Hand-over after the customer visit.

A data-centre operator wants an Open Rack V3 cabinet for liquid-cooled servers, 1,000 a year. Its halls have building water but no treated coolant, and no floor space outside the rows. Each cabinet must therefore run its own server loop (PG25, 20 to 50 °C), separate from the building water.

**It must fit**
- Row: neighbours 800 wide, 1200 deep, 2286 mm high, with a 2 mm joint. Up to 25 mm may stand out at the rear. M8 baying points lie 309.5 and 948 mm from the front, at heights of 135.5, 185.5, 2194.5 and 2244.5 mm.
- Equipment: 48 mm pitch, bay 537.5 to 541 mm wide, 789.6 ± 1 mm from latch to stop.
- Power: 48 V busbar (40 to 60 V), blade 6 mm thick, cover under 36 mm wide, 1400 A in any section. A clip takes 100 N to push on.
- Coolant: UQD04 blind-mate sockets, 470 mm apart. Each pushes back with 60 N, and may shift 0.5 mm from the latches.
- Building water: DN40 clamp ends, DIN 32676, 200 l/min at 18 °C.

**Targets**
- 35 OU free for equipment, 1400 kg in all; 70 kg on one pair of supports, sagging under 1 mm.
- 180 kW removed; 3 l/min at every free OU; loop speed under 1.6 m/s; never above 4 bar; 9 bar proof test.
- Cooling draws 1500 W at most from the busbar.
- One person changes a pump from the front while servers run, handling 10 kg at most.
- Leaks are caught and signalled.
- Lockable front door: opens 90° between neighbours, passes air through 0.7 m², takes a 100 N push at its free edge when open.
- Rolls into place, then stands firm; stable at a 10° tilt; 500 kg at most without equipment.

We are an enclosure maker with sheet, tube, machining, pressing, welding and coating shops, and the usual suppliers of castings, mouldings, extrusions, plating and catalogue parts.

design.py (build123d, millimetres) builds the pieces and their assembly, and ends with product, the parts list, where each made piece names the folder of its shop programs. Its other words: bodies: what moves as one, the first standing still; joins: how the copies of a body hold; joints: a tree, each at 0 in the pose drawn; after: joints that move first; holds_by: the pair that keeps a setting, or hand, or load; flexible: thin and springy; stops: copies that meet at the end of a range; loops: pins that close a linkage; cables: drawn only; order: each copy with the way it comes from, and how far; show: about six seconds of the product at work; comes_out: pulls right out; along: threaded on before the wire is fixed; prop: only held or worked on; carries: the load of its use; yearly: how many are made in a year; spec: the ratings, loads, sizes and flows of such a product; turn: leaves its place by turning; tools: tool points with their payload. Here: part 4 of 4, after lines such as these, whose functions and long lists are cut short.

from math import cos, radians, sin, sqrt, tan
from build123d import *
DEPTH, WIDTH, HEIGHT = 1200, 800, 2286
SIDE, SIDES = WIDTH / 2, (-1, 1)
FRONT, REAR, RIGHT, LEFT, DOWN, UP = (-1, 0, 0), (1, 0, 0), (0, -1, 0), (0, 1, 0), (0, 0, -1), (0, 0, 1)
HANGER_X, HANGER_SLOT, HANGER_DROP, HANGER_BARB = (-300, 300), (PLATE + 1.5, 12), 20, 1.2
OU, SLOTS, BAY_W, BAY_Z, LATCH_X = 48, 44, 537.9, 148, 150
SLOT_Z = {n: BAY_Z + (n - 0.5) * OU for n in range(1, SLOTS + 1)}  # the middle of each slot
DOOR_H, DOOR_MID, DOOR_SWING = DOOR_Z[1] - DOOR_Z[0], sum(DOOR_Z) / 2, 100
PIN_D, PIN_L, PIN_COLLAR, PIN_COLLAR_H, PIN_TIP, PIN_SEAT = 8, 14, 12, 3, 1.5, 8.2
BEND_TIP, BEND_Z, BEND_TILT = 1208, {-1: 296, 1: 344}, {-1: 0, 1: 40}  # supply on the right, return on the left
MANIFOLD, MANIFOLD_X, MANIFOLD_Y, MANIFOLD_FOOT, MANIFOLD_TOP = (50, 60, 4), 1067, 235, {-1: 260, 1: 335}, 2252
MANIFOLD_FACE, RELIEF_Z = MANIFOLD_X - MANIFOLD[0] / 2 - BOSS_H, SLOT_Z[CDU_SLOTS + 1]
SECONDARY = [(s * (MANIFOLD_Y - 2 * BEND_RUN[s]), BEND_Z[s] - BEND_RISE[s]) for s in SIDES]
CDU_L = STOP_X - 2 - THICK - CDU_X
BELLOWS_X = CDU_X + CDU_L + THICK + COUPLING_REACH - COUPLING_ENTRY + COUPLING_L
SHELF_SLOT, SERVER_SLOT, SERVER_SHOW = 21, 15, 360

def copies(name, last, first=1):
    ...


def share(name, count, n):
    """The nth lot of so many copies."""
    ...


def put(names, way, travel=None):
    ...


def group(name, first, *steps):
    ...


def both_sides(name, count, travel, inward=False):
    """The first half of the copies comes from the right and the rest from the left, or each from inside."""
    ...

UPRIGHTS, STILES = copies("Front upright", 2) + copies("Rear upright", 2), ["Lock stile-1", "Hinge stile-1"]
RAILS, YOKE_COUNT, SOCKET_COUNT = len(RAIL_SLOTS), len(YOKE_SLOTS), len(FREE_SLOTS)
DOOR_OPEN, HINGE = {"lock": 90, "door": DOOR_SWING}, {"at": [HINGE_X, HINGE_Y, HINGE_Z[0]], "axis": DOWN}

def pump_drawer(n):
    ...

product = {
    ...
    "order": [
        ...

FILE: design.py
        group("reservoir", "Reservoir-1", put([*copies("Pump boss", 2), "Tank boss-4"], FRONT, 20), put(copies("Tank boss", 2), REAR, 20),
              put(["Pump boss-3", "Tank boss-3"], UP, 20)),
        group("collector", "Collector-1", put(copies("Pump boss", 6, 4), FRONT, 20), put([*copies("Tank boss", 7, 5), "Outlet pipe-1"], REAR, 20),
              put("Weld socket-1", REAR, 20)),
        group("exchanger", "Heat exchanger-1", put("Gasket-5", REAR, 30), put("Control valve-1", REAR, 30)),
        group("circuit", "Right tank cap-1", put(["@reservoir", "@collector"], LEFT, 20), put("Left tank cap-1", LEFT, 20),
              put("Hose stub-1", LEFT, 40), put([*copies("Pump socket", 4), "Bypass tail-1", "Hose tail-1"], FRONT, 30),
              # The valve goes in with thread sealant and is aimed at the tail; the hose, 64 long, is then slid from the tail onto it
              put("Bypass valve-1", UP, 60), put("Air vent-1", UP, 60),
              put([*copies("Expansion vessel", 2), "Sensor-1", "Relief valve-1", "Hose tail-2"], REAR, 30),
              put("Link hose-1", LEFT, 40), put(copies("Hose clamp", 2), LEFT, 80), put("@exchanger", LEFT, 60)),
        group("cdu front", "CDU front-1", put(copies("Handle", 2), FRONT, 20), put(copies("Jack nut", 2), REAR, 20),
              put(copies("Pump guide", 4), REAR, 20), put("Pump bulkhead-1", REAR, 20)),
        pump_drawer(1), pump_drawer(2),

        group("cdu", "CDU tray-1", put(copies("Clinch nut", 6), [[0, 0, -10], [-CDU_L, 0, 0]]), put(copies("CDU stud", 7), DOWN, 20),
              put("@cdu front", FRONT, 240), put("CDU rear-1", REAR, 20), put("Earth stud-2", FRONT, 20),
              *[put([f"Thumb screw ferrule-{n}", f"Thumb screw-{n}"], FRONT, 20) for n in (1, 2)],
              put([*copies("Power socket", 2), "Tap-1"], FRONT, 260), put([*copies("Power socket nut", 2), "Hose grommet-1"], REAR, 20),
              put(["Fuse holder-1", "Leak sensor-1"], UP, 200), put(copies("CDU screw", 12, 11), FRONT, 20),
              put("@circuit", UP, 200), put(copies("Gasket", 4), REAR, 30),
              put([*copies("Coupling plug", 2), *copies("Ferrule", 2), "Tap-2", "Relief outlet-1", "Sensor socket-1", "Ring terminal-2"], REAR, 40),
              put(copies("CDU nut", 7), UP, 200), put(["Busbar clip-1", *copies("Clip contact", 2)], REAR, 30),
              put([*copies("CDU screw", 10, 9), "Earth nut-2"], REAR, 20), put("Controller-1", FRONT, 90), put(copies("CDU screw", 8, 7), FRONT, 20),
              put("CDU lid-1", UP, 20), put(copies("CDU screw", 6), UP, 20), put(["@drawer 1", "@drawer 2"], FRONT, 500)),
        put([*copies("Ring terminal", 6, 3), "Door stay-1"], UP, 20), put(copies("Earth nut", 10, 9), [[0, 0, 20], [150, 0, 0]]),
        *[put(f"Earth nut-{n}", [[0, 0, 150], [0, 100 * s, 0]]) for n, s in zip((5, 6), SIDES)],
        put([*copies("Earth nut", 4, 3), "Stay screw-2"], [[0, 0, 60], [-820, 0, 0]]),
        # The CDU goes in with its thumb screws backed out and the couplings' levers down
        put(["@cdu", "Server-1", "Power shelf-1"], FRONT, 1100),
        put(["Plunger body-1", "Plunger pin-1"], RIGHT, 45),
        group("door", "Door-1", put(copies("Grille", 10) + STILES, REAR, 30), put(copies("Door rail", 2), REAR, 30),
              put(copies("Door bracket", 3) + copies("Door lug", 2), REAR, 30), put("Earth stud-1", FRONT, 20),
              put(["Lock case-1", "Lock cam-1"], REAR, 30), put(copies("Door screw", 5), REAR, 20),
              put("Ring terminal-1", REAR, 20), put("Earth nut-1", REAR, 20)),
        {**put("@door", [[0, 0, PIN_L + 1], [-100, 0, 0]]), "turn": {**HINGE, "angle": 90}},
        put("Stay screw-1", UP, 20), put("Keeper-1", LEFT, 20), put(copies("Keeper nut", 2), LEFT, 20),
        *[step for n, s, inside in zip((1, 2), SIDES, (LEFT, RIGHT)) for step in (
            group(f"panel {n}", f"Side panel-{n}", put([f"Panel earth stud-{n}", *share("Panel hanger", 2, n)], inside, 30),
                  put(f"Ring terminal-{n + 6}", inside, 20), put(f"Earth nut-{n + 6}", inside, 20)),
            put(f"@panel {n}", [[0, 0, HANGER_BARB + 0.2], [0, 40 * s, 0]]))],
        *both_sides("Panel screw", 16, 20),
    ],
    "show": [{"move": {"lock": 90}, "seconds": 0.5}, {"move": {"door": DOOR_SWING}, "seconds": 1.5},
             {"move": {"server": SERVER_SHOW}, "seconds": 1.2}, {"move": {"server": 0}, "seconds": 1.2},
             {"move": {"door": 0}, "seconds": 1.3}, {"move": {"lock": 0}, "seconds": 0.5}],
    "carries": [{"on": copies("Rail", 2 * RAILS), "newtons": 13700}],
    "spec": {
        "size": [BEND_TIP, WIDTH, HEIGHT], "rated_kg": 1400, "volts": 48, "watts": 1300,  # the watts are the CDU's own
        "mates": [["Front upright-1", "open rack frame"], ["CDU tray-1", "open rack 4OU"], ["Server socket-1", "UQD04 socket"]],
        "swap": {"pull": FRONT, "grip": "Handle-3", "release": "jack 1", "tools": True, "undo": ["Jack screw-1"]},
        "loop": {"of": "PG25", "lpm": 130, "bar": 3.5},
        # Each flow is the top socket's share, with all in use but the shelf's two; the feed bend carries 130 l/min, at 1.4 m/s
        "flows": [{"of": "PG25", "bar": 3.5, "lpm": 130 / (SOCKET_COUNT - 2), "bore": 8, "in": [BELLOWS_X - 20, y, z],
                   "out": [MANIFOLD_FACE + 4, s * MANIFOLD_Y, SLOT_Z[SLOTS]]} for s, (y, z) in zip(SIDES, SECONDARY)],
        "amps": {name: 1400 for name in copies("Conductor", 4)},
        # The coupling sockets float on their bellows
        "floats": {"Busbar clip-1": 3, **{name: 2 for name in copies("Coupling socket", 2) + copies("Pump socket", 4) + copies("Power socket", 2)}},
    },
}
